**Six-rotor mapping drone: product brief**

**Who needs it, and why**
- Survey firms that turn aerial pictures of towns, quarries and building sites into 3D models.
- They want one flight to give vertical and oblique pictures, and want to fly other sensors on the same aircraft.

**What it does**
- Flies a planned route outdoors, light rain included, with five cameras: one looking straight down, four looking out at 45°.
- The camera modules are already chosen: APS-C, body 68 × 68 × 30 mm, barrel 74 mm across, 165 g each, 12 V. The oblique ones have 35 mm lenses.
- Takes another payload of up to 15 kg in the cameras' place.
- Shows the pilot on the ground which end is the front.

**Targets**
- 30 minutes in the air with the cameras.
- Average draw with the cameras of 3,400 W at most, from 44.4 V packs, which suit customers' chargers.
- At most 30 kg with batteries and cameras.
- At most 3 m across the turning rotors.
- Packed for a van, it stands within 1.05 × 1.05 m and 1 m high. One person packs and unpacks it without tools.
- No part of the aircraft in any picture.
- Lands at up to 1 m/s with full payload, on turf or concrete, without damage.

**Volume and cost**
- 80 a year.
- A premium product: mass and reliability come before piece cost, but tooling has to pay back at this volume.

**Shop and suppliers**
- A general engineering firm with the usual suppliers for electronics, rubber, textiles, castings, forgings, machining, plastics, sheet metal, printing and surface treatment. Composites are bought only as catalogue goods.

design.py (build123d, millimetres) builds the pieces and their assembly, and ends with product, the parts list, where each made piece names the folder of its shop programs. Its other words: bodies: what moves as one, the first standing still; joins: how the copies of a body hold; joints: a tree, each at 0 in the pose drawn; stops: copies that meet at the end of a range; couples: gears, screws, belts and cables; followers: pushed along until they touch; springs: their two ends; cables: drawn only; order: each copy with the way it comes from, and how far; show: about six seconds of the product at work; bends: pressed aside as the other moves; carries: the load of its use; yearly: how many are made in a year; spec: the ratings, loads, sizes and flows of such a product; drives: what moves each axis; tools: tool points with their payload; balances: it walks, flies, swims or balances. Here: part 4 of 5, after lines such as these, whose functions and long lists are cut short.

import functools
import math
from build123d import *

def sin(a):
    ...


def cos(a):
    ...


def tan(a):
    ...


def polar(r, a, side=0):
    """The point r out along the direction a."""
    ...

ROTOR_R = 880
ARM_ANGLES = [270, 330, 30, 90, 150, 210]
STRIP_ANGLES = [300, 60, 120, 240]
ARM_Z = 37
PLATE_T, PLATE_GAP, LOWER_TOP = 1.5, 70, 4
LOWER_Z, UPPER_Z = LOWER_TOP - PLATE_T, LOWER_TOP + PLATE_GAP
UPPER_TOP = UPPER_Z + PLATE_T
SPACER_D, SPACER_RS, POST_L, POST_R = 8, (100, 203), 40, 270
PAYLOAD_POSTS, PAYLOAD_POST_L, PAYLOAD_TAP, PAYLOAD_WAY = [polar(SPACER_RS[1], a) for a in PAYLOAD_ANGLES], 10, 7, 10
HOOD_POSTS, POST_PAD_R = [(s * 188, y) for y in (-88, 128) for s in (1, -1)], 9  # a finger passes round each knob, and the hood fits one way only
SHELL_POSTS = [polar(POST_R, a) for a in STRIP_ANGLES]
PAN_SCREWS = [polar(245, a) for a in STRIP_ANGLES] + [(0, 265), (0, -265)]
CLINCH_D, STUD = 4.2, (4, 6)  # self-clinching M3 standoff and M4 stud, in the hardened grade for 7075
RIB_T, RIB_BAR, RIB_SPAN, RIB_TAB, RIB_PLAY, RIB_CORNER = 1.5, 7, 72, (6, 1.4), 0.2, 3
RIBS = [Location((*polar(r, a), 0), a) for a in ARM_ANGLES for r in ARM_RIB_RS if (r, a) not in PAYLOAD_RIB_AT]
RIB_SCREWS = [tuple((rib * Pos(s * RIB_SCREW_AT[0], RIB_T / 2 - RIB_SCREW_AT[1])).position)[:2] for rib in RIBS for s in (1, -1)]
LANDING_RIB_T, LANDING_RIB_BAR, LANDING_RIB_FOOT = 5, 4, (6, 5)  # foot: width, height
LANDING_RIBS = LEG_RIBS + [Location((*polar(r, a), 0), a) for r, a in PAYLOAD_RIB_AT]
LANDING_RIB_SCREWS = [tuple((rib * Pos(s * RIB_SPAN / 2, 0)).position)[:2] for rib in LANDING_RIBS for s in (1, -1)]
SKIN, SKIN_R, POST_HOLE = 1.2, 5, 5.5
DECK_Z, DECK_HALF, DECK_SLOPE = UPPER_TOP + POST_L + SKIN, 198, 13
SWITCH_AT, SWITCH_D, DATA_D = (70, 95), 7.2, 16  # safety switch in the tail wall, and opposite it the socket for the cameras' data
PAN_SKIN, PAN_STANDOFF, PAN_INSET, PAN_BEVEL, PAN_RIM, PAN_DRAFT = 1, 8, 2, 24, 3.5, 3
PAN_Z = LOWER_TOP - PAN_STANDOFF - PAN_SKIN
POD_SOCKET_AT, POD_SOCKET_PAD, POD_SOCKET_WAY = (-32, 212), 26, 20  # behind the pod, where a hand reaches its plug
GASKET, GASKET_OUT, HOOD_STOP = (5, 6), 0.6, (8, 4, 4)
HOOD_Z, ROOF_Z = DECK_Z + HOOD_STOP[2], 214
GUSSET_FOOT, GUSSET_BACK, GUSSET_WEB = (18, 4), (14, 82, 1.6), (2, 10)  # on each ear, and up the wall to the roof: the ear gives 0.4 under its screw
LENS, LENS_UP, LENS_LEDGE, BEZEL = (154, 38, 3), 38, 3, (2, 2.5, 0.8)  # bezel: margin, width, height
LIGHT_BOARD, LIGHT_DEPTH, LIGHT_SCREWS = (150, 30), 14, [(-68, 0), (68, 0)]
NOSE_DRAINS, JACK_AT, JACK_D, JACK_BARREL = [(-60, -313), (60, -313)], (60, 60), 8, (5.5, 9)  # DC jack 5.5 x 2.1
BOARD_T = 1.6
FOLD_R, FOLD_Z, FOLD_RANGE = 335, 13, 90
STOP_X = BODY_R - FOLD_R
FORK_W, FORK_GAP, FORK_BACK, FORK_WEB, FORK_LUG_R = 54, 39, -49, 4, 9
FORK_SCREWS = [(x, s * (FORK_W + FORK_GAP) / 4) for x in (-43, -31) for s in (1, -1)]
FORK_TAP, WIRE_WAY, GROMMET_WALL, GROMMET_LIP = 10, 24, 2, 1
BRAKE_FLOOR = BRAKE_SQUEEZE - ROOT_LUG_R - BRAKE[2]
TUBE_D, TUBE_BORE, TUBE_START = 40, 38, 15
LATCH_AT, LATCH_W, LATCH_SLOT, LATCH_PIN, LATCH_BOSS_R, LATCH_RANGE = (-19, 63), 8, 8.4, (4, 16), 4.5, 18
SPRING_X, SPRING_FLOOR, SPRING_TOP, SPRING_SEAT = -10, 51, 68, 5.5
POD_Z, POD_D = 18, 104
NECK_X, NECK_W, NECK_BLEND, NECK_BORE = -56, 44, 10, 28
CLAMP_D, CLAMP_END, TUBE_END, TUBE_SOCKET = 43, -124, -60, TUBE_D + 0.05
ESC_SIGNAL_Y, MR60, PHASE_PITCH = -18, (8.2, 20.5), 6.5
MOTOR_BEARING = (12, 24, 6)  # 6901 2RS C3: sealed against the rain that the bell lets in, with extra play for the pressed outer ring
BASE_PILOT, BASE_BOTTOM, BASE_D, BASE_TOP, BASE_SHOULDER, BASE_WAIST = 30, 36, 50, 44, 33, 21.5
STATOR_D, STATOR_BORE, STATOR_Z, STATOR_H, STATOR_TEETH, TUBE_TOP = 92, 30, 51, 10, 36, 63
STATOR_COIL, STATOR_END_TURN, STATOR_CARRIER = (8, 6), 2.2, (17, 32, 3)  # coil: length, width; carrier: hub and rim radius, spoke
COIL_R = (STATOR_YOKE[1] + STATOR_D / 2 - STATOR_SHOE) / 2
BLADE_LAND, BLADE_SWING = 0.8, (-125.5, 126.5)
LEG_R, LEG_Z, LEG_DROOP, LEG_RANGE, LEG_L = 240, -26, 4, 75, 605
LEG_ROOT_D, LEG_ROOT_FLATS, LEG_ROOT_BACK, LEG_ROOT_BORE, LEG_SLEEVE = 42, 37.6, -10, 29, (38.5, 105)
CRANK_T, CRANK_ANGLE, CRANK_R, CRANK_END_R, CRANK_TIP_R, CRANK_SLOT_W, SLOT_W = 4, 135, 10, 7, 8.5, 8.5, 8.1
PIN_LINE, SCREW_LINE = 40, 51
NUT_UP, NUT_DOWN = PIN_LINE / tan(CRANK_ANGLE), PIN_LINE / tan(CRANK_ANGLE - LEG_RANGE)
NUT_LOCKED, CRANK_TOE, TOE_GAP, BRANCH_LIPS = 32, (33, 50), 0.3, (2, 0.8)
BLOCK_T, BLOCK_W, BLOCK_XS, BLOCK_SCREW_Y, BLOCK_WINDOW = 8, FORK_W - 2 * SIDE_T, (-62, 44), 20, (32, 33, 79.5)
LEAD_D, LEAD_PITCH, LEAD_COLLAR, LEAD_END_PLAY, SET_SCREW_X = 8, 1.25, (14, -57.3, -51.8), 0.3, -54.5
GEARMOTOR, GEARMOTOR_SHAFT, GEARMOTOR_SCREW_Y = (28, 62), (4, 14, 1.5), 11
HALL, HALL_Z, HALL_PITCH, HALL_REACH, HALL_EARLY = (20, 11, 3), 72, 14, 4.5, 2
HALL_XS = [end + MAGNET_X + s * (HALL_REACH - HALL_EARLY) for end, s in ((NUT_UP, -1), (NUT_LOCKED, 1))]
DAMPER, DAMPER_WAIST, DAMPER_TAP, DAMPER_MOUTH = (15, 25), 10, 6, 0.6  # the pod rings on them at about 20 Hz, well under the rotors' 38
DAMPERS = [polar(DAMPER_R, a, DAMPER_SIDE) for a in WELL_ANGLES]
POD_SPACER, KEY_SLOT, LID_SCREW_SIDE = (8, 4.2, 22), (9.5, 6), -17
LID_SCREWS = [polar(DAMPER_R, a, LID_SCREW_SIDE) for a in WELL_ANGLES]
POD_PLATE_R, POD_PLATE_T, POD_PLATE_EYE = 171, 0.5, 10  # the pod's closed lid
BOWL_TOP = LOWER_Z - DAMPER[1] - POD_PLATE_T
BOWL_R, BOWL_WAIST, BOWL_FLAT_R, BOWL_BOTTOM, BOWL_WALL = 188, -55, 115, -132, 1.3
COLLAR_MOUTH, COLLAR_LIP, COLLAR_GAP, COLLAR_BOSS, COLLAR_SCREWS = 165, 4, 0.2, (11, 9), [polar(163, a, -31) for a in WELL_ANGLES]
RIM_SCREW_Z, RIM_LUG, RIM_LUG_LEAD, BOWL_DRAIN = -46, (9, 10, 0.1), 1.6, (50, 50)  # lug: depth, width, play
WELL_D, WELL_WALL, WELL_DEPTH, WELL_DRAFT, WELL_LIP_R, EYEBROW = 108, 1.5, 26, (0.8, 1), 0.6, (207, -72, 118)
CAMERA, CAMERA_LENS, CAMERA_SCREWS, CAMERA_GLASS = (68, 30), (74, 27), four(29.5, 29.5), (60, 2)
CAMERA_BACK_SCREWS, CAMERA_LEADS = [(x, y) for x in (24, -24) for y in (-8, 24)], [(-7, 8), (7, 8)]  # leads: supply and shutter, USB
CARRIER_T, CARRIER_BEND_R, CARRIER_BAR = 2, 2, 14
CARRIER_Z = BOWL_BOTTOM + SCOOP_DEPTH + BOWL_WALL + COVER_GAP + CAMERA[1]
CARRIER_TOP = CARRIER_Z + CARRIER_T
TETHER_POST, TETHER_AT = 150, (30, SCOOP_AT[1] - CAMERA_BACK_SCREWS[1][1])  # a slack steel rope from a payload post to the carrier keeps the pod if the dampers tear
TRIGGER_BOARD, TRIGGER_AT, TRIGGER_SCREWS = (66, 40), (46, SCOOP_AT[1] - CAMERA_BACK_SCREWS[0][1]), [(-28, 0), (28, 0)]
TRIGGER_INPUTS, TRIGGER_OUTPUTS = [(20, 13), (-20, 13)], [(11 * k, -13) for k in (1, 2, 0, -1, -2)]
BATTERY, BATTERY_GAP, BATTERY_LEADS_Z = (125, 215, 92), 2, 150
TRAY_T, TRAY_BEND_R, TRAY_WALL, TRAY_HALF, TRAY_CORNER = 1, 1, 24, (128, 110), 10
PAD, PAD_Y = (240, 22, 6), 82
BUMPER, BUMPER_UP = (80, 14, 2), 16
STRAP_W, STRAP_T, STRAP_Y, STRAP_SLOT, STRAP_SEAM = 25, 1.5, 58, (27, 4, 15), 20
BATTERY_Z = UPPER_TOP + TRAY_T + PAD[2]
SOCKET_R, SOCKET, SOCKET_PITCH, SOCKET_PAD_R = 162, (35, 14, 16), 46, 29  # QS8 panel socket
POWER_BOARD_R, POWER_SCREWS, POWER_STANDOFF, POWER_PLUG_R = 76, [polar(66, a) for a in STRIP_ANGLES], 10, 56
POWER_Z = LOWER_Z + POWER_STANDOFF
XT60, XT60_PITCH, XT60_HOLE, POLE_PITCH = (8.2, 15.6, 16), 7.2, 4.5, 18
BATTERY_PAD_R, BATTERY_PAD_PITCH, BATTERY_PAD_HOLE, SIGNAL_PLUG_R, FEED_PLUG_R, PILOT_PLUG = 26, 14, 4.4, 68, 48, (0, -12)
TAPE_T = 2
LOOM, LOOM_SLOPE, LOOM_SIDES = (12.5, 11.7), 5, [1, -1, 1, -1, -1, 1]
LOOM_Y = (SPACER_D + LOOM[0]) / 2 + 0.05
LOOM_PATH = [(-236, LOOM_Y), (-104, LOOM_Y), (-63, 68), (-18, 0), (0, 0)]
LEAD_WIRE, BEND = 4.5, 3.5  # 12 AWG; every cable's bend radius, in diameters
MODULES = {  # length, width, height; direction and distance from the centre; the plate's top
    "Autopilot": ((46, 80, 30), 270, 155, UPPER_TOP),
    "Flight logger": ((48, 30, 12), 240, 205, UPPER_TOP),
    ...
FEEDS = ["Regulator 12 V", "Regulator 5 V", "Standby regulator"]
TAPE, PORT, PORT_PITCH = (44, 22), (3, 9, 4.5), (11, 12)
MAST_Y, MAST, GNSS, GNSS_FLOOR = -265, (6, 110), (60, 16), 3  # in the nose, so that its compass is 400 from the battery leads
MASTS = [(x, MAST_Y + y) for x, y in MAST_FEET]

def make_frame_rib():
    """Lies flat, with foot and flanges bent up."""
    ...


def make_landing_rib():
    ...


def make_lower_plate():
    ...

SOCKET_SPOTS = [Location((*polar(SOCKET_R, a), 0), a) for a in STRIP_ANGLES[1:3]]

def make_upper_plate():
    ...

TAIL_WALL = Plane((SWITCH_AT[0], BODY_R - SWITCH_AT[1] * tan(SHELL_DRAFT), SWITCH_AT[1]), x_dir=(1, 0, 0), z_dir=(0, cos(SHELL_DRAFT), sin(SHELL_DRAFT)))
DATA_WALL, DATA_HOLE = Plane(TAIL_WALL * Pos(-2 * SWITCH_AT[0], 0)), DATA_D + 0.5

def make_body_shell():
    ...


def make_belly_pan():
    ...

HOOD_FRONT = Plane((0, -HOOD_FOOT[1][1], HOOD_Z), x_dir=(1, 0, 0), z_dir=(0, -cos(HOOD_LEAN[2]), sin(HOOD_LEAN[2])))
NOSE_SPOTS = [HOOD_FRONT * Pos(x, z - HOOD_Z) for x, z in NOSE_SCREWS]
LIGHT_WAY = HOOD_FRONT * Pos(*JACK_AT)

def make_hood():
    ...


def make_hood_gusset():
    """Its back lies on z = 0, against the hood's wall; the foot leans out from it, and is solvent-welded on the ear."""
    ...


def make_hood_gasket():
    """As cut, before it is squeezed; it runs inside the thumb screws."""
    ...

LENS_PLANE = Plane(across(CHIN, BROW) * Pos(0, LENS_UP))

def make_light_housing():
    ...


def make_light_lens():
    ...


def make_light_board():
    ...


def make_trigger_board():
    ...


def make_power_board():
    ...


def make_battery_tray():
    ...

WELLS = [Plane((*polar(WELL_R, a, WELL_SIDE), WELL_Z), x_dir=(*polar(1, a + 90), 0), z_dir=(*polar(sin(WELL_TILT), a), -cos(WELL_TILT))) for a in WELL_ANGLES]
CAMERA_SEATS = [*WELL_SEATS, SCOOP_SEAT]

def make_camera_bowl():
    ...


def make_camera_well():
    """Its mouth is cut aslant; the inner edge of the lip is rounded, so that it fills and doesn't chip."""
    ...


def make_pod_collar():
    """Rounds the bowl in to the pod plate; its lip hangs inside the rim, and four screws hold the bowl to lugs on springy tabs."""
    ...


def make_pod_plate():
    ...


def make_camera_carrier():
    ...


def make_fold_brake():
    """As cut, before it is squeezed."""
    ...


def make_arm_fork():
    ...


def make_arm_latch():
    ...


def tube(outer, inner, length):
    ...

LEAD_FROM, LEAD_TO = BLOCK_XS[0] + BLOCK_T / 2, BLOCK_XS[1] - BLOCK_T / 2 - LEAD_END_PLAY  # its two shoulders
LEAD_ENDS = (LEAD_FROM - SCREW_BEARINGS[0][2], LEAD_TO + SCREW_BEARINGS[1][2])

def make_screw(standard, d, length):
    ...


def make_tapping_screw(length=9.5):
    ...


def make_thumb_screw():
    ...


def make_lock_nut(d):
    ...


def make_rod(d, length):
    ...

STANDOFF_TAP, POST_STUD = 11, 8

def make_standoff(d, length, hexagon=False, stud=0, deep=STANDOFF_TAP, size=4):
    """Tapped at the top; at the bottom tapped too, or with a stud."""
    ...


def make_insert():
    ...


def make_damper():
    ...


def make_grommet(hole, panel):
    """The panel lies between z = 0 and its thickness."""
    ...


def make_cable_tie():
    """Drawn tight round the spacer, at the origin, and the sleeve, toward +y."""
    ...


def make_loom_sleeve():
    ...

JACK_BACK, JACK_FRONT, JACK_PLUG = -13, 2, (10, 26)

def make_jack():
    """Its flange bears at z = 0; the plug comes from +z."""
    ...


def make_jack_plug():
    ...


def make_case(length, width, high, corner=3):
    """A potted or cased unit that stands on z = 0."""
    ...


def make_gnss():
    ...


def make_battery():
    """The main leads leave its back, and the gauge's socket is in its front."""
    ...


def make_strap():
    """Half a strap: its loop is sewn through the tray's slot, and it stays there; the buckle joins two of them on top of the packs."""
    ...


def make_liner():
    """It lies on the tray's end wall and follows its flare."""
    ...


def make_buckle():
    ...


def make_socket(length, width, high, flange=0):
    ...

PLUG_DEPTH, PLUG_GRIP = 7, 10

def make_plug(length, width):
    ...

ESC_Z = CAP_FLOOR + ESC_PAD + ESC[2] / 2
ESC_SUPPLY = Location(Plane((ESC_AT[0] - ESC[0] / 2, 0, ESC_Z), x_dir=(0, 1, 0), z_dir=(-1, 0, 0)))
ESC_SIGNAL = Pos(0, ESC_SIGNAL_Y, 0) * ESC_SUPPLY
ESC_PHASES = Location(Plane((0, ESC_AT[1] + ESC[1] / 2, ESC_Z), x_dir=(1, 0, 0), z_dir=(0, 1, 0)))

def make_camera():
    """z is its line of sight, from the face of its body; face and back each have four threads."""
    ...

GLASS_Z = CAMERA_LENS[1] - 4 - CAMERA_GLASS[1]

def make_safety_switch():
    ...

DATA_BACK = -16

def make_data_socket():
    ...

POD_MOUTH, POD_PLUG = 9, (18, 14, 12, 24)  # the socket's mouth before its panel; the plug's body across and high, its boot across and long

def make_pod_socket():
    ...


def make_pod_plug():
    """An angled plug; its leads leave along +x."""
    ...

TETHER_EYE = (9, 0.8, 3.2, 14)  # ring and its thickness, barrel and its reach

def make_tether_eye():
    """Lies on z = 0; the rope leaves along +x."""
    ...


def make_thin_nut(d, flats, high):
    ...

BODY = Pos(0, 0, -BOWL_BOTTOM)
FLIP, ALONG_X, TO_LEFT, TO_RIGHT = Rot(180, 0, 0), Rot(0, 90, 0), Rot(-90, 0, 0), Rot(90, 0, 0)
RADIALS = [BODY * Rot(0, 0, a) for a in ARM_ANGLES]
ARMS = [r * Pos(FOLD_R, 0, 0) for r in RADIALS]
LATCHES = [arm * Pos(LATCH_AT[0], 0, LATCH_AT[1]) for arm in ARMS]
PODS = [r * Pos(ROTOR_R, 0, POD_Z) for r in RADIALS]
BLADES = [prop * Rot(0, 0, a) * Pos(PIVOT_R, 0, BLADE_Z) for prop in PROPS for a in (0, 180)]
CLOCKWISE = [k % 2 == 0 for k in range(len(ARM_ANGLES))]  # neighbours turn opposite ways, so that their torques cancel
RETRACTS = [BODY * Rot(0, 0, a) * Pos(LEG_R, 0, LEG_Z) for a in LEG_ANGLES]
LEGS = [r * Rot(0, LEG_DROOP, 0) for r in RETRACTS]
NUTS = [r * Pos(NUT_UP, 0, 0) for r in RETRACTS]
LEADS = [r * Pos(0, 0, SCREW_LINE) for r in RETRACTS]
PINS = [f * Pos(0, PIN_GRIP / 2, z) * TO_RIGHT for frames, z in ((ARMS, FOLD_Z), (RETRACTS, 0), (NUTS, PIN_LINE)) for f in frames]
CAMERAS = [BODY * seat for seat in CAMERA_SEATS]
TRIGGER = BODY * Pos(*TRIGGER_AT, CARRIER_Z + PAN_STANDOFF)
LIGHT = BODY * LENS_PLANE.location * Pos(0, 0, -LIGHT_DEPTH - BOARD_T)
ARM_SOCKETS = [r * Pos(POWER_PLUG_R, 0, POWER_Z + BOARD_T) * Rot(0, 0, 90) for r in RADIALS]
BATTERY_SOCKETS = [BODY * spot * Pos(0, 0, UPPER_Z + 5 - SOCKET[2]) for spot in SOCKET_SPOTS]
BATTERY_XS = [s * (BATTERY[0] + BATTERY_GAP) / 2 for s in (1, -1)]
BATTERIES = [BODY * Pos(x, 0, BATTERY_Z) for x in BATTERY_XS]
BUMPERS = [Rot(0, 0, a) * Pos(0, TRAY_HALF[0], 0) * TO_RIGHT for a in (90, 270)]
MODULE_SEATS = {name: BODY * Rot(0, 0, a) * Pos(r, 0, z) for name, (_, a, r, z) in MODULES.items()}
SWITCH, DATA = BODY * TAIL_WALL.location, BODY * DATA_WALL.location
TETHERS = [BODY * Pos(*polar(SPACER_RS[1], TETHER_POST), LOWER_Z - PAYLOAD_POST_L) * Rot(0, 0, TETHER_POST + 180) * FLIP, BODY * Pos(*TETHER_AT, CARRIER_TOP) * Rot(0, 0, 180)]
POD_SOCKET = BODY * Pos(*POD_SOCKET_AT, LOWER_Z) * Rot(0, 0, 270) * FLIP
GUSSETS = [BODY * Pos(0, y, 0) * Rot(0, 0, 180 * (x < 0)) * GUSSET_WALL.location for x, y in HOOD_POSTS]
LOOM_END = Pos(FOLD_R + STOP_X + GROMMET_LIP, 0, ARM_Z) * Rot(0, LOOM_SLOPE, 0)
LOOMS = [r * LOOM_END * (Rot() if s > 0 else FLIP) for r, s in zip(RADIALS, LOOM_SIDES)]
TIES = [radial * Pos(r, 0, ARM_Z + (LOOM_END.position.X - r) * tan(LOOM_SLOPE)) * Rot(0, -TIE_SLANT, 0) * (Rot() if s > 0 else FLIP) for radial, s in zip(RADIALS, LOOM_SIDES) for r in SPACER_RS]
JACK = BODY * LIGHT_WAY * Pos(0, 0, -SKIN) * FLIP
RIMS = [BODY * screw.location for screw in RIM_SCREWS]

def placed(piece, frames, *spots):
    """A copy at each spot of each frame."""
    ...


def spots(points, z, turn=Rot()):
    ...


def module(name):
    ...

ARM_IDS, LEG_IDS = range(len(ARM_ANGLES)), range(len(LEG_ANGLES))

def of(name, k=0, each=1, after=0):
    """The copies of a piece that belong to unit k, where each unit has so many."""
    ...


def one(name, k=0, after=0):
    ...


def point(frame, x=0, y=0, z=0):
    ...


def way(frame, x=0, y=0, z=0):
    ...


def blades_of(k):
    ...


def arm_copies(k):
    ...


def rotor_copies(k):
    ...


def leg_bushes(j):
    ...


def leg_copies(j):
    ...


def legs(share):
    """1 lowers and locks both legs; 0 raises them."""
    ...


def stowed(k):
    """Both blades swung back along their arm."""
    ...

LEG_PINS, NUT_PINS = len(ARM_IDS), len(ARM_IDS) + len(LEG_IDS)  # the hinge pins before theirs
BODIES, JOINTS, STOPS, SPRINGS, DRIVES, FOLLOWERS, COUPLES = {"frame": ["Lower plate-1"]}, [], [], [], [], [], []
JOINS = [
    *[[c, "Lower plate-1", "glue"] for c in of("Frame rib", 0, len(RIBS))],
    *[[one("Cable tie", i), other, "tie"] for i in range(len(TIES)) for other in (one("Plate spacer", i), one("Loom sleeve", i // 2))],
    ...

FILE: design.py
for k in ARM_IDS:
    n, arm, pod = k + 1, ARMS[k], PODS[k]
    BODIES |= {f"latch {n}": of("Arm latch", k), f"arm {n}": arm_copies(k), f"rotor {n}": rotor_copies(k)}
    JOINS += [
        [one("Latch pin", k), one("Arm fork", k), "press"], [one("Fold brake", k), one("Arm fork", k), "glue"], *[[c, one("Arm root", k), "press"] for c in of("Hinge bush", k, 2)],
        [one("Arm tube", k), one("Arm root", k), "glue"], [one("Motor mount", k), one("Arm tube", k), "clamp"],
        [one("Thermal pad", k), one("Motor cap", k), "glue"], [one("Speed controller", k), one("Thermal pad", k), "glue"],
        [one("Motor stator", k), one("Motor base", k), "glue"], [one("Motor rotor", k), one("Motor bell", k), "glue"], [one("Motor shaft", k), one("Motor bell", k), "press"],
        *[[c, one("Motor base", k), "press"] for c in of("Motor bearing outer ring", k, 2)],
        *[[one(plug, k), one("Speed controller", k), "press"] for plug in ("Controller plug", "Motor plug")],
        [one("Arm socket", k), "Power board-1", "solder"], [one("Arm plug", k), one("Arm socket", k), "press"]]
    JOINTS += [
        {"name": f"latch {n}", "type": "hinge", "on": "frame", "moves": f"latch {n}", "at": point(LATCHES[k]), "axis": way(arm, y=-1), "range": [0, LATCH_RANGE]},
        {"name": f"fold {n}", "type": "hinge", "on": "frame", "moves": f"arm {n}", "at": point(arm, z=FOLD_Z), "axis": way(arm, y=1), "range": [0, FOLD_RANGE],
         "after": {f"latch {n}": LATCH_RANGE, **legs(1), **stowed(k)}, "holds_by": [one("Arm latch", k), one("Arm root", k)]},
        {"name": f"rotor {n}", "type": "hinge", "on": f"arm {n}", "moves": f"rotor {n}", "at": point(pod, z=STATOR_Z), "axis": [0, 0, 1]}]
    STOPS += [
        {"joint": f"latch {n}", "at": 0, "between": [one("Arm latch", k), one("Arm root", k)]},
        {"joint": f"latch {n}", "at": LATCH_RANGE, "between": [one("Arm latch", k), one("Arm fork", k)]},
        *[{"joint": f"fold {n}", "at": at, "between": [one("Arm root", k), one("Arm fork", k)]} for at in (0, FOLD_RANGE)]]
    SPRINGS += [{"copy": one("Latch spring", k), "from": ["frame", point(arm, LATCH_AT[0] + SPRING_X, 0, SPRING_FLOOR)], "to": [f"latch {n}", point(arm, LATCH_AT[0] + SPRING_X, 0, SPRING_TOP)]}]
    DRIVES += [{"joint": f"rotor {n}", "by": [one("Motor stator", k), one("Motor rotor", k)], "rated": 2.8, "peak": 4.8, "speed": 3800 * 6}]
    for i, blade in enumerate(blades_of(k)):
        name = f"blade {n}{'ab'[i]}"
        BODIES[name] = [blade]
        JOINTS += [{"name": name, "type": "hinge", "on": f"rotor {n}", "moves": name, "at": point(BLADES[2 * k + i]), "axis": [0, 0, 1 if CLOCKWISE[k] else -1], "range": list(BLADE_SWING),
                    "holds_by": [of("Blade washer", k, 4)[2 * i + 1], blade]}]
        STOPS += [{"joint": name, "at": at, "between": [blade, one("Propeller hub", k)]} for at in BLADE_SWING]

for j in LEG_IDS:
    n, frame = j + 1, RETRACTS[j]
    BODIES |= {
        f"leg {n}": leg_copies(j), f"nut {n}": [one("Lead nut", j), one("Nut magnet", j), one("Magnet screw", j), one("Hinge pin", j, NUT_PINS), one("Pin clip", j, NUT_PINS)],
        f"lead screw {n}": [one(p, j) for p in ("Lead screw", "Set screw", "Retract gearmotor shaft", "Drive bearing inner ring", "Tail bearing inner ring")]}
    JOINS += [
        *[[one(f"{end} bearing outer ring", j), block, "glue"] for end, block in zip(("Drive", "Tail"), of("Retract block", j, 2))],
        *[[one(f"{end} bearing inner ring", j), one("Lead screw", j), "press"] for end in ("Drive", "Tail")],
        *[[bush, other, "press"] for bush, hand in zip(leg_bushes(j), ("left", "right")) for other in (one(f"Leg crank {hand}", j), one("Leg root", j))],
        [one("Crank dowel", j), one("Leg root", j), "press"],
        *[[dowel, of("Retract block", j, 2)[i // 2], "press"] for i, dowel in enumerate(of("Block dowel", j, 4))],
        *[[pin, one(name, j), "press"] for pin, name in zip(of("Strut pin", j, 2) + of("Skid pin", j), ("Leg root", "Skid tee", "Skid tee"))],
        *[[cap, one("Skid tube", j), "press"] for cap in of("Skid cap", j, 2)],
        *[[one(a, j), one(b, j), "glue"] for a, b in (("Leg strut", "Leg root"), ("Leg strut", "Skid tee"), ("Skid sleeve", "Skid tee"), ("Skid tube", "Skid sleeve"))]]
    JOINTS += [
        {"name": f"retract {n}", "type": "hinge", "on": "frame", "moves": f"leg {n}", "at": point(frame), "axis": way(frame, y=1), "range": [0, LEG_RANGE]},  # the legs are raised only in flight
        {"name": f"nut {n}", "type": "slide", "on": "frame", "moves": f"nut {n}", "at": point(NUTS[j], z=SCREW_LINE), "axis": way(frame, x=1), "range": [0, NUT_LOCKED - NUT_UP]},
        {"name": f"lead screw {n}", "type": "hinge", "on": "frame", "moves": f"lead screw {n}", "at": point(LEADS[j]), "axis": way(frame, x=1)}]
    STOPS += [{"joint": f"nut {n}", "at": at, "between": [one("Hinge pin", j, NUT_PINS), of("Retract side plate", j, 2)[0]]} for at in (0, NUT_LOCKED - NUT_UP)]
    STOPS += [{"joint": f"retract {n}", "at": LEG_RANGE, "between": [one("Leg crank left", j), of("Retract block", j, 2)[1]]}]
    FOLLOWERS += [{"joint": f"retract {n}", "between": [one("Leg crank left", j), one("Hinge pin", j, NUT_PINS)], "pushed": True}]
    COUPLES += [{"follows": f"lead screw {n}", "drive": f"nut {n}", "ratio": -360 / LEAD_PITCH, "between": [one("Lead screw", j), one("Lead nut", j)]}]
    DRIVES += [{"joint": f"nut {n}", "by": [one("Retract gearmotor", j), one("Retract gearmotor shaft", j)], "rated": 75, "peak": 150, "speed": 12.5}]  # at 1 and 2 A, through a thread that passes 19%


# ---- Order of assembly
def put(copies, frame=BODY, x=0, y=0, z=0, travel=30):
    return {"put": [copies] if isinstance(copies, str) else copies, "from": way(frame, x, y, z), "travel": travel}


def down(copies, travel=30):
    return put(copies, z=1, travel=travel)


def up(copies, travel=30):
    return put(copies, z=-1, travel=travel)


def group(name, first, *steps):
    return {"group": name, "steps": [{"put": [first]}, *steps]}


def pinned(index):
    return [put(one("Hinge pin", index), PINS[index], z=-1, travel=62), put(one("Pin clip", index), PINS[index], x=-1, travel=10)]


def fork_steps(k):
    return [group(f"fork {k + 1}", one("Arm fork", k), put([one("Arm grommet", k), one("Fold brake", k)], ARMS[k], x=1), down(one("Latch spring", k)), down(one("Arm latch", k)), put(one("Latch pin", k), ARMS[k], y=1, travel=40)), down(f"@fork {k + 1}", 80)]


def arm_steps(k):
    """The arm is hung with its pod open; the leads are drawn through it, and plugged into the controller before the cap goes on."""
    n, arm = k + 1, ARMS[k]
    rings = list(zip(of("Motor bearing outer ring", k, 2), of("Motor bearing inner ring", k, 2)))
    bushes, screws = of("Hinge bush", k, 2), of("Tube screw, thread lock", k, 3)
    bell = group(f"bell {n}", one("Motor bell", k), up(one("Motor rotor", k)), down(one("Motor shaft", k), 60), up(one("Shaft spacer", k), 45), up(one("Bearing wave spring", k), 45))
    motor = group(f"motor {n}", one("Motor base", k), up(list(rings[0])), down(list(rings[1])), down(one("Motor stator", k)), bell, down(f"@bell {n}", 45), up(one("Shaft washer", k)), up(one("Shaft screw, thread lock", k)))
    cap = group(f"cap {n}", one("Motor cap", k), down(one("Thermal pad", k)), down(one("Speed controller", k)), put(one("Controller plug", k), arm, x=-1, travel=12), put(one("Motor plug", k), arm, y=1, travel=12))
    pod = group(f"pod {n}", one("Motor mount", k), motor, down(f"@motor {n}"), up(of("Motor screw, thread lock", k, 4), 45))
    return [group(f"arm {n}", one("Arm root", k), put(bushes[0], arm, y=1), put(bushes[1], arm, y=-1), put(one("Arm tube", k), arm, x=1, travel=80), put(screws[0], arm, y=1), put(screws[1], arm, y=-1),
                  pod, put(f"@pod {n}", arm, x=1, travel=70), up(screws[2]), put(of("Clamp screw", k, 2), arm, y=-1)), up(f"@arm {n}", 130), *pinned(k), cap, up(f"@cap {n}"), up(of("Cap screw", k, 3))]


def propeller_steps(k):
    washers, springs = of("Blade washer", k, 4), of("Blade disc spring", k, 4)
    return [group(f"propeller {k + 1}", one("Propeller hub", k), down(springs[::2]), down(washers[::2]), down(blades_of(k)), down(washers[1::2]), down(springs[1::2]), down(one("Hub plate", k)),
                  down(of("Blade pivot screw", k, 2)), up(of("Pivot washer", k, 2)), up(of("Blade pivot nut", k, 2))), down(f"@propeller {k + 1}"), down(of("Hub screw", k, 4))]


def retract_steps(j):
    """The screw gets its nut and both bearings on the bench, where an anvil backs it, and then slides into the blocks."""
    n, frame = j + 1, RETRACTS[j]
    blocks, sides, screws = of("Retract block", j, 2), of("Retract side plate", j, 2), of("Side screw", j, 8)
    bearing = lambda end: [one(f"{end} bearing outer ring", j), one(f"{end} bearing inner ring", j)]
    dowels = lambda i: [put(dowel, frame, y=s) for dowel, s in zip(of("Block dowel", 2 * j + i, 2), (1, -1))]
    spindle = group(f"spindle {n}", one("Lead screw", j), put(one("Lead nut", j), frame, x=1, travel=100), put(bearing("Tail"), frame, x=1), put(bearing("Drive"), frame, x=-1))
    return [group(
        f"retract {n}", blocks[0], *dowels(0), put([one("Retract gearmotor", j), one("Retract gearmotor shaft", j)], frame, x=-1), put(of("Gearmotor screw", j, 2), frame, x=1),
        spindle, put(f"@spindle {n}", frame, x=1), down(one("Set screw", j)), put(one("Nut magnet", j), frame, y=-1, travel=45), down(one("Magnet screw", j)),
        group(f"tail block {n}", blocks[1], *dowels(1)), put(f"@tail block {n}", frame, x=1),
        group(f"switch plate {n}", sides[0], put(of("Limit switch", j, 2), frame, y=-1), put(of("Switch screw", j, 4), frame, y=-1)),
        put(f"@switch plate {n}", frame, y=1), put(screws[:4], frame, y=1), put(sides[1], frame, y=-1), put(screws[4:], frame, y=-1)),
        down(f"@retract {n}", 100), up(of("Block screw, thread lock", j, 8)[:4])]


def leg_steps(j):
    leg, pins, caps = LEGS[j], of("Strut pin", j, 2), of("Skid cap", j, 2)
    sides = zip((1, -1), (one("Leg crank left", j), one("Leg crank right", j)), leg_bushes(j), of("Crank screw, thread lock", j, 2))
    return [group(f"leg {j + 1}", one("Leg root", j), put(one("Crank dowel", j), leg, y=1, travel=50), *[put(c, leg, y=s) for s, *copies in sides for c in copies], put(one("Leg strut", j), leg, x=1, travel=80), put(pins[0], leg, y=1, travel=50),
                  put(one("Skid tee", j), leg, x=1, travel=50), put(pins[1], leg, y=1, travel=50), put(one("Tee screw", j), leg, y=1), put(one("Skid sleeve", j), leg, y=1, travel=60), put(one("Skid tube", j), leg, y=1, travel=400),
                  put(one("Skid pin", j), leg, x=1, travel=40), put(caps[0], leg, y=1, travel=60), put(caps[1], leg, y=-1, travel=60)),
            put(f"@leg {j + 1}", RETRACTS[j], -cos(CRANK_ANGLE), 0, -sin(CRANK_ANGLE), 130), *pinned(LEG_PINS + j), *pinned(NUT_PINS + j)]


def camera_steps(i):
    camera = one("Oblique camera", i) if i < len(WELLS) else one("Downward camera")
    return [group(f"camera {i + 1}", camera, put(one("Lens window", i), CAMERAS[i], z=1)),
            put(f"@camera {i + 1}", CAMERAS[i], z=1), put(of("Camera screw, thread lock", i, 4), CAMERAS[i], z=-1)]


def pod_steps():
    """The pod is built and shut on the bench, with its four screws inside, and is hung on the dampers as one."""
    top = group("pod top", "Pod collar-1", down(of("Collar insert", 0, 4)), *[put(one("Collar insert", i, 4), rim, z=1) for i, rim in enumerate(RIMS)], down("Pod plate-1"), down(of("Collar screw", 0, 4)), down("Pod grommet-1"))
    pod = group("camera pod", "Camera carrier-1", up(of("Short standoff", 0, 2, 6)), down("Tether eye-2"), down("Tether screw-1"), up("Tether nut-1"), *[step for i in range(len(CAMERAS)) for step in camera_steps(i)],
                down("Trigger board-1"), down(of("Board screw", 0, 2, 4)), *module_steps(CARRIER_TOP), top, down("@pod top", 60), down(of("Lid screw", 0, 4)),
                up(of("Pod spacer", 0, 4), 100), up(of("Damper screw, thread lock", 0, 4), 100), up("Camera bowl-1", 110), *[put(one("Rim screw", i), rim, z=1) for i, rim in enumerate(RIMS)],
                *[put(copies, CAMERAS[i], z=1, travel=60) for i in range(len(WELLS)) for copies in (one("Camera well", i), of("Well screw", i, 4))])
    return [up(of("Pod damper", 0, 4)), pod, up("@camera pod", 60), up("Tether eye-1", 10), up("Tether post screw-1"), up("Pod plug-1", 10)]


def socket_step(i):
    """A battery socket hangs on its leads; it is passed through a window of the upper plate and up into its hole."""
    return {"put": [one("Battery socket", i)], "path": [way(BODY, z=-12), way(BATTERY_SOCKETS[i], y=32), way(BODY, z=60)]}


def module_steps(plate_top):
    chosen = [(i, name) for i, (name, spot) in enumerate(MODULES.items()) if spot[3] == plate_top]
    return [down([one("Foam tape", i) for i, _ in chosen]), down([one(name) for _, name in chosen])]


ORDER = [
    {"put": ["Lower plate-1"]}, down(of("Short standoff", 0, 6)), up(of("Tall standoff", 0, 4)), down(of("Damper stud", 0, 4)), up("Pod socket-1"), down("Data socket nut-2"),
    group("power board", "Power board-1", down(of("Arm socket", 0, 6))), down("@power board"), down(of("Board screw", 0, 4)), *module_steps(LOWER_TOP),
    *[step for k in ARM_IDS for step in fork_steps(k)], up([c for k in ARM_IDS for c in of("Fork screw, thread lock", k, 8)[:4]]),
    *[step for j in LEG_IDS for step in retract_steps(j)], down(of("Plate spacer", 0, 12)), up(of("Spacer screw", 0, 8)), up(of("Payload post", 0, 4)), down(of("Arm plug", 0, 6)),
    {"put": of("Loom sleeve", 0, len(LOOMS)), "in_place": "threaded"}, {"put": of("Cable tie", 0, len(TIES)), "in_place": "tied"}, down(of("Frame rib", 0, len(RIBS)), 80),
    down(of("Landing rib", 0, len(LANDING_RIBS)), 80), up(of("Landing rib screw, thread lock", 0, len(LANDING_RIB_SCREWS))),
    group("upper plate", "Upper plate-1", down(of("Deck post", 0, 8)), up(of("Post nut", 0, 8)), down(of("Receiver mast", 0, 3)), up(of("Mast screw", 0, 3)), *module_steps(UPPER_TOP)),
    down("@upper plate", 40), down([c for k in ARM_IDS for c in of("Fork screw, thread lock", k, 8)[4:]]), down([c for j in LEG_IDS for c in of("Block screw, thread lock", j, 8)[4:]]),
    down(of("Spacer screw", 0, 6, 8)), down(of("Rib screw", 0, len(RIB_SCREWS)), 140), down(of("Landing rib screw, thread lock", 1, len(LANDING_RIB_SCREWS))),
    down("Satellite receiver-1"), down(of("Mast screw", 1, 3)), socket_step(0), socket_step(1), down(of("Socket screw", 0, 4)),
    down("Battery tray-1"), down(of("Tray screw", 0, 6)), down(of("Battery pad", 0, 2)), down(of("Battery bumper", 0, 2)), down(of("Battery liner", 0, 4), 40),
    up("Belly pan-1", 60), up(of("Pan screw", 0, 6)), *[step for j in LEG_IDS for step in leg_steps(j)], *pod_steps(),
    group("shell", "Body shell-1", put("Safety switch-1", SWITCH, z=1), put("Switch nut-1", SWITCH, z=-1), put("Data socket-1", DATA, z=1), put("Data socket nut-1", DATA, z=-1)),
    down("@shell", 220), down(of("Shell screw", 0, 4)), *[step for k in ARM_IDS for step in arm_steps(k)], *[step for k in ARM_IDS for step in propeller_steps(k)],
    down(of("Battery", 0, 2), 130), {"put": of("Battery strap", 0, 4), "in_place": "tied"}, down(of("Strap buckle", 0, 2)), down(of("Battery plug", 0, 2), 60),
    group("hood", "Hood-1", up("Hood gasket-1"), down(of("Hood gusset", 0, 4), 100), down(of("Hood thumb screw", 0, 4)), up(of("Hood stop", 0, 4)), put("Light socket-1", JACK, z=1), put("Light socket nut-1", JACK, z=-1),
          group("light", "Light housing-1", put("Light lens-1", LIGHT, z=1), {"put": ["Light board-1"], "path": [way(LIGHT, z=-8), way(BODY, y=60)]}, put(of("Light screw", 0, 2), LIGHT, z=-1, travel=14)),
          put("@light", BODY, y=-1), put(of("Light screw", 0, 4, 2), HOOD_FRONT.location, z=-1), put("Light plug-1", JACK, z=1)),
    down("@hood", 110)]


# ---- Cables
RED, BLACK_WIRE, GREY = "#b01818 rubber", "black rubber", "#808084 rubber"


def cable(d, finish, frame, *corners, body="frame", beyond=-math.inf, bent_as=None):
    """Straight runs between the corners, with a bend at each; what lies beyond that x moves with the body."""
    corners = [Vector(c) for c in corners]
    runs = [(b - a).normalized() for a, b in zip(corners, corners[1:])]
    points = [(corners[0], runs[0])]
    for corner, before, after in zip(corners[1:], runs, runs[1:]):
        reach = BEND * (bent_as or d) * tan(before.get_angle(after) / 2)
        points += [(corner - before * reach, before), (corner + after * reach, after)] if reach > 0.5 else [(corner, after)]
    points.append((corners[-1], runs[-1]))
    return {"d": d, "finish": finish, "through": [[body if p.X > beyond else "frame", point(frame, *p), way(frame, *v)] for p, v in points]}


def at(r, a, side, z):
    return (*polar(r, a, side), z)


def port(name, end, side, run):
    """The floor of a module's socket at its inner (-1) or outer (1) end, and a point so far in front of it."""
    (length, _, high), a, r, z = MODULES[name]
    return [at(r + end * (length / 2 + out), a, side * PORT_PITCH[0] / 2, z + TAPE_T + high / 2) for out in (-PORT[0], run)]


def pilot(end, place, row, x):
    """The same for the autopilot, whose sockets are in its left (-1) and right (1) side."""
    (_, width, high), _, r, z = MODULES["Autopilot"]
    return [(end * out, place * PORT_PITCH[0] - r, z + TAPE_T + (high + row * PORT_PITCH[1]) / 2) for out in (width / 2 - PORT[0], x)]


def at_jack(out):
    return tuple((LIGHT_WAY * Pos(0, 0, out)).position)


def above(p, z):
    return (*p[:2], z)


def mirrored(corners, s):
    return [(s * x, y, z) for x, y, z in corners]


BOARD_TOP, LOW_RUN, TOP_RUN = POWER_Z + BOARD_T, LOWER_TOP + 3, UPPER_TOP + 23
TRIGGER_FACE, POD_RUN = CARRIER_Z + PAN_STANDOFF + BOARD_T, -38
PLUG_RUN, SOCKET_RUN = LOWER_Z - POD_MOUTH - POD_PLUG[1] / 2, LOWER_Z - DATA_BACK - 4
LOOM_PITCH = 3.5  # in the sleeve the signal lead lies between the heavy pair


def along_arm(k, d, finish, plug, level, in_tube, socket):
    """Up from the power board, through the sleeve at this level, along the tube, and into the speed controller."""
    side = LOOM_SIDES[k]
    sleeved = [tuple((LOOM_END * Pos(x, side * y, level * LOOM_PITCH)).position) for x, y in [(LOOM_PATH[0][0] - 4, LOOM_Y), *LOOM_PATH[1:]]]
    riser = above(plug, sleeved[0][2] + 3)
    way_out = [(r, y, ARM_Z + z) for r, (y, z) in zip((FOLD_R + TUBE_START, ROTOR_R + socket[0]), in_tube)]
    way_in = [tuple((Pos(ROTOR_R, 0, POD_Z) * socket[1] * Pos(0, 0, out)).position) for out in (socket[2], 0)]
    return cable(d, finish, RADIALS[k], plug, riser, *sleeved, *way_out, *way_in, body=f"arm {k + 1}", beyond=FOLD_R + STOP_X + 2 * GROMMET_LIP, bent_as=LEAD_WIRE)


def to_pod_socket(a, side, lane):
    """Under the power board, and out behind to the pod's socket."""
    x, y = POD_SOCKET_AT[0] + lane, POD_SOCKET_AT[1]
    return [at(POWER_BOARD_R + 20, a, 5.5, LOW_RUN), at(2, a, side, LOW_RUN), (x, 120, LOW_RUN), (x, y - 50, LOW_RUN), (x, y - 25, SOCKET_RUN), (x, y - 5.5, SOCKET_RUN)]


def from_pod_plug(lane):
    """Over the pod's lid in a slack bow, to the grommet in its middle."""
    x, y = POD_SOCKET_AT[0] + lane, POD_SOCKET_AT[1] - POD_PLUG[3]
    return [(x, y, PLUG_RUN), (x, y - 70, PLUG_RUN), (lane, 40, PLUG_RUN), (lane, 0, PLUG_RUN)]


def to_trigger(lane, plug):
    x, y = TRIGGER_AT[0] + plug[0], TRIGGER_AT[1] + plug[1]
    return [*from_pod_plug(lane), (lane, 0, POD_RUN), (x, y, POD_RUN), (x, y, TRIGGER_FACE)]


def from_camera(seat, lead, z):
    """Out of a camera's back, through the carrier, and up to the height z."""
    back = seat * Pos(*CAMERA_LEADS[lead], -CAMERA[1])
    return [tuple(back.position), tuple((back * Pos(0, 0, (z - back.position.Z) / Plane(seat).z_dir.Z)).position)]


# Rails
#   12 V    Regulator 12 V, 6 A, fused on the power board: leg controller 2 A (4 at most), cameras 1.7 A through the trigger board, light 0.2 A
#   5 V     Regulator 5 V, 5 A, and Standby regulator, 3 A, each with its own fuse, plug and input of the autopilot; through its ports the logger, both radios and the satellite receiver
#   Each pack has its own protection, and its gauge reports current and charge to the autopilot; there is no main fuse, as one that blew in flight would drop the aircraft.
#   Red and black single cores are the heavy pairs; all other leads are sheathed, with their return inside. From the power board to the fold, each arm's set lies in its braided sleeve.
# Loads and inputs
#   six rotor motors, 55 A peak: three 14 AWG phases plug into the 80 A speed controller in each pod, as do its supply and its throttle lead, which comes by way of the power board
#   two retract motors with encoders, limited to 2 A: a loom each from the leg controller; the four Hall limit switches join these looms at the motors
#   light board: a lead with slack for lifting the hood, and a plug inside the hood's front
#   five cameras: supply and shutter lead from the trigger board, which the autopilot fires and which returns the exposure pulse; a USB lead each to the hub, read at the socket in the tail
#   on the trigger board the inlet has 2 poles, the oblique cameras 3, the downward camera 4 and the autopilot 5, so no lead fits a socket of another pin-out
#   the pod's supply, shutter and USB leads end in one plug, whose socket in the belly serves any payload
#   safety switch: an input of the autopilot, which cuts all throttle and retract outputs
CABLES = []
for k in ARM_IDS:
    for s, finish in ((1, BLACK_WIRE), (-1, RED)):
        plug = (POWER_PLUG_R, s * XT60_PITCH / 2, BOARD_TOP + XT60[2] + PLUG_GRIP)
        CABLES += [along_arm(k, LEAD_WIRE, finish, plug, s, [(0, s * LOOM_PITCH), (s * XT60_PITCH / 2, 0)], (TUBE_END, ESC_SUPPLY * Pos(s * XT60_PITCH / 2, 0, PLUG_GRIP), 6))]
    CABLES += [along_arm(k, 2.5, GREY, (SIGNAL_PLUG_R, 0, BOARD_TOP), 0, [(-6, 0), (-3, 6)], (NECK_X + 6, ESC_SIGNAL * Pos(0, 0, -PORT[0]), 14))]
    for x in (-PHASE_PITCH, 0, PHASE_PITCH):
        plug = tuple((ESC_PHASES * Pos(x, 0, PLUG_GRIP)).position)
        CABLES += [cable(3.5, BLACK_WIRE, PODS[k], plug, (x, COIL_R, ESC_Z), (x, COIL_R, STATOR_Z - STATOR_END_TURN), body=f"arm {k + 1}")]
for a in STRIP_ANGLES[1:3]:
    for s, finish in ((1, BLACK_WIRE), (-1, RED)):
        socket, pad = at(SOCKET_R + s * POLE_PITCH / 2, a, 0, UPPER_Z + 5 - SOCKET[2]), at(BATTERY_PAD_R, a, s * BATTERY_PAD_PITCH / 2, BOARD_TOP)
        CABLES += [cable(6, finish, BODY, (socket[0], BATTERY[1] / 2, BATTERY_LEADS_Z + 5 * s), above(socket, BATTERY_LEADS_Z + 5 * s), above(socket, UPPER_Z + 5 + PLUG_GRIP)),
                   cable(6, finish, BODY, socket, above(socket, 33 - 5 * s), at(100, a, s * BATTERY_PAD_PITCH / 2, 39), above(pad, 39), pad)]
for name, z in zip(FEEDS, (44, 44, 30)):
    a = MODULES[name][1]
    CABLES += [cable(4, BLACK_WIRE, BODY, at(FEED_PLUG_R, a, 0, BOARD_TOP), at(FEED_PLUG_R, a, 0, z), at(95, a, 0, z), *port(name, -1, -1, 22 + 4 * (44 - z))[::-1])]
for j, s in enumerate((1, -1)):
    motor = (LEG_R + BLOCK_XS[0] - BLOCK_T / 2 - GEARMOTOR[1] + 12, -5 * s, LEG_Z + SCREW_LINE + GEARMOTOR[0] / 2 - 1.5)
    loom = [(142, -120, UPPER_TOP + 8), (142, motor[1], UPPER_TOP + 8), (142, motor[1], motor[2])]
    CABLES += [cable(4, BLACK_WIRE, BODY, *port("Leg controller", -1, s, 18 if s > 0 else 45), *mirrored(loom, s))]
    for x, y, z in zip(HALL_XS, (10, 5), (85, 89)):
        switch, end = (x, (BLOCK_W - HALL[2]) / 2, HALL_Z + HALL[1] / 2), (motor[0] - LEG_R + y, 0, SCREW_LINE + GEARMOTOR[0] / 2 - 0.5)
        CABLES += [cable(2, GREY, RETRACTS[j], switch, above(switch, z), (x - 6, y, z), (BLOCK_XS[0] - 12, y, z), above(end, z), end)]
for seat, (x, y), (end, side, run) in zip(CAMERA_SEATS, TRIGGER_OUTPUTS, ((-1, -2, 20), (1, -2, 16), (1, 0, 16), (1, 2, 34), (-1, 2, 16))):
    plug = (TRIGGER_AT[0] + x, TRIGGER_AT[1] + y, TRIGGER_FACE)
    CABLES += [cable(3, BLACK_WIRE, BODY, *from_camera(seat, 0, POD_RUN + 5), above(plug, POD_RUN + 5), plug),
               cable(3, GREY, BODY, *from_camera(seat, 1, POD_RUN - 5), *port("Camera hub", end, side, run)[::-1])]
CABLES += [
    cable(3, BLACK_WIRE, BODY, *port("Regulator 12 V", -1, 1, 20), *to_pod_socket(300, 9, 2)), cable(3, BLACK_WIRE, BODY, *to_trigger(3.6, TRIGGER_INPUTS[0])),
    cable(3, BLACK_WIRE, BODY, *port("Regulator 12 V", 1, 1, 34), at(250, 300, 24, 45), at(250, 300, 24, UPPER_TOP + 8), *port("Leg controller", 1, 1, 14)[::-1]),
    cable(4, BLACK_WIRE, BODY, *port("Regulator 12 V", 1, -1, 20), (60, -206, 30), (60, -206, 200), (125, -180, 200), (125, -222, 176), *[at_jack(-SKIN - JACK_FRONT - JACK_PLUG[1] - out) for out in (26, 0)]),
    cable(2.5, BLACK_WIRE, BODY, at_jack(-SKIN - JACK_BACK), at_jack(10 - SKIN - JACK_BACK), *[tuple((LENS_PLANE * Pos(0, 0, -LIGHT_DEPTH - BOARD_T - out)).position) for out in (8, 0)]),
    cable(3, BLACK_WIRE, BODY, *port("Regulator 5 V", 1, 1, 20), (-62, -200, 30), (-62, -166, 55), *pilot(-1, -1, -1, 62)[::-1]),
    cable(3, GREY, BODY, *pilot(-1, 0, -1, 52), (-52, -155, 45), at(125, 240, 12, LOW_RUN), *to_pod_socket(240, 5.5, -2)), cable(3, GREY, BODY, *to_trigger(-3.6, TRIGGER_INPUTS[1])),
    cable(4, GREY, BODY, *pilot(1, 1, -1, 56), (56, -144, 52), (*PILOT_PLUG, 52), (*PILOT_PLUG, BOARD_TOP)),
    cable(2.5, GREY, BODY, *pilot(1, 0, -1, 70), (92, -226, UPPER_TOP + 8), *port("Leg controller", 1, -1, 22)[::-1]),
    cable(2.5, GREY, BODY, *pilot(-1, 1, -1, 60), *port("Flight logger", -1, 1, 18)[::-1]),
    cable(2.5, GREY, BODY, *pilot(1, -1, -1, 50), (20, MAST_Y + 10, 110), (20, MAST_Y + 10, UPPER_TOP + MAST[1])),
    *[cable(2.5, GREY, BODY, *pilot(s, 1, 1, s * x), (x, -144, BATTERY_LEADS_Z), (x, PORT[0] - BATTERY[1] / 2, BATTERY_LEADS_Z)) for s, x in zip((1, -1), BATTERY_XS)],
    cable(3, BLACK_WIRE, BODY, *port("Standby regulator", -1, 1, 22), (-135, 135, 30), (-147, 148, TOP_RUN), *pilot(-1, -1, 1, 147)[::-1]),
    cable(4, GREY, BODY, *from_pod_plug(0), *port("Camera hub", -1, 0, 16)[::-1]),
    cable(4, GREY, BODY, *[(POD_SOCKET_AT[0], POD_SOCKET_AT[1] + out, SOCKET_RUN) for out in (6, 22)], (-70, 262, SOCKET_RUN), (-70, 262, SWITCH_AT[1]), tuple((DATA_WALL * Pos(0, 0, DATA_BACK)).position)),
    cable(1.5, "stainless steel", BODY, *[at(SPACER_RS[1] - TETHER_EYE[3] - out, TETHER_POST, 0, LOWER_Z - PAYLOAD_POST_L - TETHER_EYE[2] / 2) for out in (0, 14)], (-90, -20, PLUG_RUN), (0, -5.5, PLUG_RUN),
          (0, -5.5, -54), (-6, -40, -54), *[(TETHER_AT[0] - TETHER_EYE[3] - out, TETHER_AT[1], CARRIER_TOP + TETHER_EYE[2] / 2) for out in (14, 0)]),
    cable(2.5, GREY, BODY, *pilot(1, 0, 1, 142), (142, 135, TOP_RUN), *port("Telemetry radio", -1, -1, 12)[::-1]),
    cable(2.5, GREY, BODY, *pilot(-1, 0, 1, 142), (-142, 135, TOP_RUN), *port("Control receiver", -1, 1, 12)[::-1]),
    cable(2.5, GREY, BODY, *pilot(1, -1, 1, 147), (147, 190, TOP_RUN), *[tuple((TAIL_WALL * Pos(0, 0, -out)).position) for out in (50, 16)])]


def spin(turns):
    return {f"rotor {k + 1}": 360 * turns * (-1 if CLOCKWISE[k] else 1) for k in ARM_IDS}


def packed(share):
    """Latches lifted and blades swung back along the arms; 0 undoes it."""
    return {name: share * angle for k in ARM_IDS for name, angle in {f"latch {k + 1}": LATCH_RANGE, **stowed(k)}.items()}


def folds(angle):
    return {f"fold {k + 1}": angle for k in ARM_IDS}


if __name__ == "__main__":
    button = functools.partial(make_screw, "ISO7380")
    socket_cap = functools.partial(make_screw, "ISO4762")
    sunk = functools.partial(make_screw, "ISO10642")
    inner_spacers, outer_spacers = ([polar(r, a) for a in ARM_ANGLES] for r in SPACER_RS)
    block_screws = [(x, s * BLOCK_SCREW_Y) for x in BLOCK_XS for s in (1, -1)]
    motor_bearings = [Pos(0, 0, BASE_BOTTOM), Pos(0, 0, TUBE_TOP - MOTOR_BEARING[2])]
    thrust_bearing, tail_bearing = Pos(LEAD_ENDS[0], 0, 0) * ALONG_X, Pos(LEAD_TO, 0, 0) * ALONG_X

    crank_y = (LEG_ROOT_FLATS + CRANK_T) / 2
    assembly = Compound(children=[
        BODY * Pos(0, 0, LOWER_Z) * make_lower_plate(),  # Lower plate-1
        BODY * Pos(0, 0, UPPER_Z) * make_upper_plate(),  # Upper plate-1
        *placed(make_standoff(SPACER_D, PLATE_GAP), RADIALS, *[Pos(r, 0, LOWER_TOP) for r in SPACER_RS]),  # Plate spacer
        *placed(button(4, 8), [BODY], *spots(inner_spacers + [p for p in outer_spacers if p not in PAYLOAD_POSTS], LOWER_Z, FLIP), *spots(outer_spacers, UPPER_TOP)),  # Spacer screw
        *placed(make_standoff(7, PAYLOAD_POST_L, True, POST_STUD, PAYLOAD_TAP), [BODY], *spots(PAYLOAD_POSTS, LOWER_Z, FLIP)),  # Payload post
        *placed(make_frame_rib(), [BODY * rib for rib in RIBS], Pos(0, RIB_T / 2, LOWER_TOP + PLATE_GAP / 2) * TO_RIGHT),  # Frame rib
        *placed(make_tapping_screw(6.5), [BODY], *spots(RIB_SCREWS, UPPER_TOP)),  # Rib screw
        *placed(make_landing_rib(), [BODY * rib for rib in LANDING_RIBS], Pos(0, LANDING_RIB_T / 2, LOWER_TOP + PLATE_GAP / 2) * TO_RIGHT),  # Landing rib
        *placed(button(3, 6), [BODY], *spots(LANDING_RIB_SCREWS, LOWER_Z, FLIP), *spots(LANDING_RIB_SCREWS, UPPER_TOP)),  # Landing rib screw, thread lock
        *placed(make_loom_sleeve(), LOOMS),  # Loom sleeve
        *placed(make_cable_tie(), TIES),  # Cable tie
        *placed(make_standoff(7, POST_L, True, POST_STUD), [BODY], *spots(HOOD_POSTS + SHELL_POSTS, UPPER_TOP)),  # Deck post
        *placed(make_lock_nut(4), [BODY], *spots(HOOD_POSTS + SHELL_POSTS, UPPER_Z, FLIP)),  # Post nut
        BODY * make_body_shell(),  # Body shell-1
        *placed(button(4, 8), [BODY], *spots(SHELL_POSTS, DECK_Z)),  # Shell screw
        SWITCH * make_safety_switch(),  # Safety switch-1
        SWITCH * Pos(0, 0, -SKIN) * FLIP * make_thin_nut(7, 10, 2),  # Switch nut-1
        DATA * make_data_socket(),  # Data socket-1
        DATA * Pos(0, 0, -SKIN) * FLIP * make_thin_nut(DATA_D, 19, 3),  # Data socket nut-1
        POD_SOCKET * make_pod_socket(),  # Pod socket-1
        POD_SOCKET * Pos(0, 0, -PLATE_T) * FLIP * make_thin_nut(DATA_D, 19, 3),  # Data socket nut-2
        POD_SOCKET * Pos(0, 0, POD_MOUTH) * make_pod_plug(),  # Pod plug-1
        BODY * make_belly_pan(),  # Belly pan-1
        *placed(tube(CLINCH_D, 3, PAN_STANDOFF), [BODY], *spots(PAN_SCREWS, LOWER_TOP, FLIP)),  # Short standoff
        *placed(button(3, 6), [BODY], *spots(PAN_SCREWS, PAN_Z, FLIP)),  # Pan screw
        BODY * make_hood(),  # Hood-1
        *placed(make_hood_gusset(), GUSSETS),  # Hood gusset
        BODY * Pos(0, 0, (DECK_Z + HOOD_Z - GASKET[1]) / 2) * make_hood_gasket(),  # Hood gasket-1
        *placed(tube(*HOOD_STOP), [BODY], *spots(HOOD_POSTS, DECK_Z)),  # Hood stop
        JACK * make_jack(),  # Light socket-1
        BODY * LIGHT_WAY * make_thin_nut(JACK_D, 13, 4),  # Light socket nut-1
        JACK * Pos(0, 0, JACK_FRONT) * make_jack_plug(),  # Light plug-1
        *placed(make_thumb_screw(), [BODY], *spots(HOOD_POSTS, HOOD_Z + SKIN + GUSSET_FOOT[1])),  # Hood thumb screw
        BODY * make_light_housing(),  # Light housing-1
        BODY * LENS_PLANE.location * Pos(0, 0, -LENS[2]) * make_light_lens(),  # Light lens-1
        LIGHT * make_light_board(),  # Light board-1
        *placed(make_tapping_screw(), [LIGHT], *spots(LIGHT_SCREWS, 0, FLIP)),  # Light screw
        *placed(make_tapping_screw(), [BODY * spot for spot in NOSE_SPOTS], Pos(0, 0, -SKIN) * FLIP),  # Light screw
        BODY * Pos(0, 0, POWER_Z) * make_power_board(),  # Power board-1
        *placed(tube(CLINCH_D, 3, POWER_STANDOFF), [BODY], *spots(POWER_SCREWS, LOWER_Z)),  # Tall standoff
        *placed(button(3, 6), [BODY], *spots(POWER_SCREWS, POWER_Z + BOARD_T)),  # Board screw
        *placed(make_socket(XT60[1], XT60[0], XT60[2]), ARM_SOCKETS),  # Arm socket
        *placed(make_plug(XT60[1], XT60[0]), ARM_SOCKETS, Pos(0, 0, XT60[2])),  # Arm plug
        *placed(make_case(*TAPE, TAPE_T, 1), MODULE_SEATS.values()),  # Foam tape
        module("Autopilot"),  # Autopilot-1
        module("Flight logger"),  # Flight logger-1
        module("Leg controller"),  # Leg controller-1
        module("Telemetry radio"),  # Telemetry radio-1
        module("Control receiver"),  # Control receiver-1
        module("Regulator 12 V"),  # Regulator 12 V-1
        module("Regulator 5 V"),  # Regulator 5 V-1
        module("Standby regulator"),  # Standby regulator-1
        module("Camera hub"),  # Camera hub-1
        *placed(make_standoff(*MAST, size=3), [BODY], *spots(MASTS, UPPER_TOP)),  # Receiver mast
        *placed(button(3, 8), [BODY], *spots(MASTS, UPPER_Z, FLIP), *spots(MASTS, UPPER_TOP + MAST[1] + GNSS_FLOOR)),  # Mast screw
        BODY * Pos(0, MAST_Y, UPPER_TOP + MAST[1]) * make_gnss(),  # Satellite receiver-1
        BODY * Pos(0, 0, UPPER_TOP) * make_battery_tray(),  # Battery tray-1
        *placed(button(4, 10), [BODY], *spots(inner_spacers, UPPER_TOP + TRAY_T)),  # Tray screw
        *placed(make_case(*PAD, 1), [BODY], *spots([(0, PAD_Y), (0, -PAD_Y)], UPPER_TOP + TRAY_T)),  # Battery pad
        *placed(make_case(*BUMPER), [BODY * Pos(0, 0, UPPER_TOP + BUMPER_UP)], *BUMPERS),  # Battery bumper
        *placed(make_liner(), [BODY * Pos(x, 0, UPPER_TOP) for x in BATTERY_XS], Rot(), Rot(0, 0, 180)),  # Battery liner
        *placed(make_battery(), BATTERIES),  # Battery
        *placed(make_strap(), [BODY * Pos(0, y, 0) for y in (STRAP_Y, -STRAP_Y)], Rot(), Rot(0, 0, 180)),  # Battery strap
        *placed(make_buckle(), [BODY], *spots([(0, STRAP_Y), (0, -STRAP_Y)], BATTERY_Z + BATTERY[2])),  # Strap buckle
        *placed(make_socket(*SOCKET, SOCKET_PITCH), BATTERY_SOCKETS),  # Battery socket
        *placed(button(3, 6), [BODY * spot for spot in SOCKET_SPOTS], *spots([(SOCKET_PITCH / 2, 0), (-SOCKET_PITCH / 2, 0)], UPPER_TOP)),  # Socket screw
        *placed(make_plug(*SOCKET[:2]), BATTERY_SOCKETS, Pos(0, 0, SOCKET[2])),  # Battery plug

        *placed(make_damper(), [BODY], *spots(DAMPERS, LOWER_Z - DAMPER[1])),  # Pod damper
        *placed(make_rod(*STUD), [BODY], *spots(DAMPERS, LOWER_TOP, FLIP)),  # Damper stud
        *placed(tube(*POD_SPACER), [BODY], *spots(DAMPERS, BOWL_TOP - CARRIER_T, FLIP)),  # Pod spacer
        *placed(socket_cap(4, 30), [BODY], *spots(DAMPERS, BOWL_TOP - CARRIER_T - POD_SPACER[2], FLIP)),  # Damper screw, thread lock
        *placed(make_tapping_screw(6.5), [BODY], *spots(LID_SCREWS, BOWL_TOP + POD_PLATE_T)),  # Lid screw
        *placed(make_tether_eye(), TETHERS),  # Tether eye
        TETHERS[0] * Pos(0, 0, TETHER_EYE[1]) * button(4, 6),  # Tether post screw-1
        TETHERS[1] * Pos(0, 0, TETHER_EYE[1]) * button(4, 10),  # Tether screw-1
        TETHERS[1] * Pos(0, 0, -CARRIER_T) * FLIP * make_lock_nut(4),  # Tether nut-1
        BODY * Pos(0, 0, BOWL_TOP) * make_grommet(2 * POD_PLATE_EYE, POD_PLATE_T),  # Pod grommet-1
        *placed(button(3, 6), RIMS),  # Rim screw
        BODY * Pos(0, 0, BOWL_TOP) * make_pod_plate(),  # Pod plate-1
        BODY * make_camera_carrier(),  # Camera carrier-1
        BODY * make_camera_bowl(),  # Camera bowl-1
        *placed(make_camera_well(), CAMERAS[:-1]),  # Camera well
        BODY * make_pod_collar(),  # Pod collar-1
        *placed(make_insert(), [BODY], *spots(COLLAR_SCREWS, BOWL_TOP)),  # Collar insert
        *placed(make_insert(), RIMS, Pos(0, 0, -BOWL_WALL - RIM_LUG[2])),  # Collar insert
        *placed(button(3, 6), [BODY], *spots(COLLAR_SCREWS, BOWL_TOP + POD_PLATE_T)),  # Collar screw
        *placed(make_camera(), CAMERAS[:-1]),  # Oblique camera
        CAMERAS[-1] * make_camera(),  # Downward camera-1
        *placed(make_rod(CAMERA_GLASS[0] - 0.1, CAMERA_GLASS[1]), CAMERAS, Pos(0, 0, GLASS_Z)),  # Lens window
        *placed(button(3, 8), CAMERAS[:-1], *spots(CAMERA_SCREWS, WELL_WALL)),  # Well screw
        *placed(button(3, 8), CAMERAS, *spots(CAMERA_BACK_SCREWS, -CAMERA[1] - CARRIER_T, FLIP)),  # Camera screw, thread lock
        TRIGGER * make_trigger_board(),  # Trigger board-1
        *placed(tube(CLINCH_D, 3, PAN_STANDOFF), [TRIGGER], *spots(TRIGGER_SCREWS, -PAN_STANDOFF)),  # Short standoff
        *placed(button(3, 6), [TRIGGER], *spots(TRIGGER_SCREWS, BOARD_T)),  # Board screw

        *placed(make_arm_fork(), ARMS),  # Arm fork
        *placed(button(4, 10), ARMS, *spots(FORK_SCREWS, LOWER_Z, FLIP), *spots(FORK_SCREWS, UPPER_TOP)),  # Fork screw, thread lock
        *placed(make_grommet(WIRE_WAY, FORK_WEB), ARMS, Pos(STOP_X - FORK_WEB, 0, ARM_Z) * ALONG_X),  # Arm grommet
        *placed(make_fold_brake(), ARMS, Plane.YZ.offset(BRAKE_FLOOR).location * Pos(0, FOLD_Z)),  # Fold brake
        *placed(make_arm_latch(), LATCHES),  # Arm latch
        *placed(tube(LATCH_PIN[0], 2.4, LATCH_PIN[1]), LATCHES, Pos(0, LATCH_PIN[1] / 2, 0) * TO_RIGHT),  # Latch pin
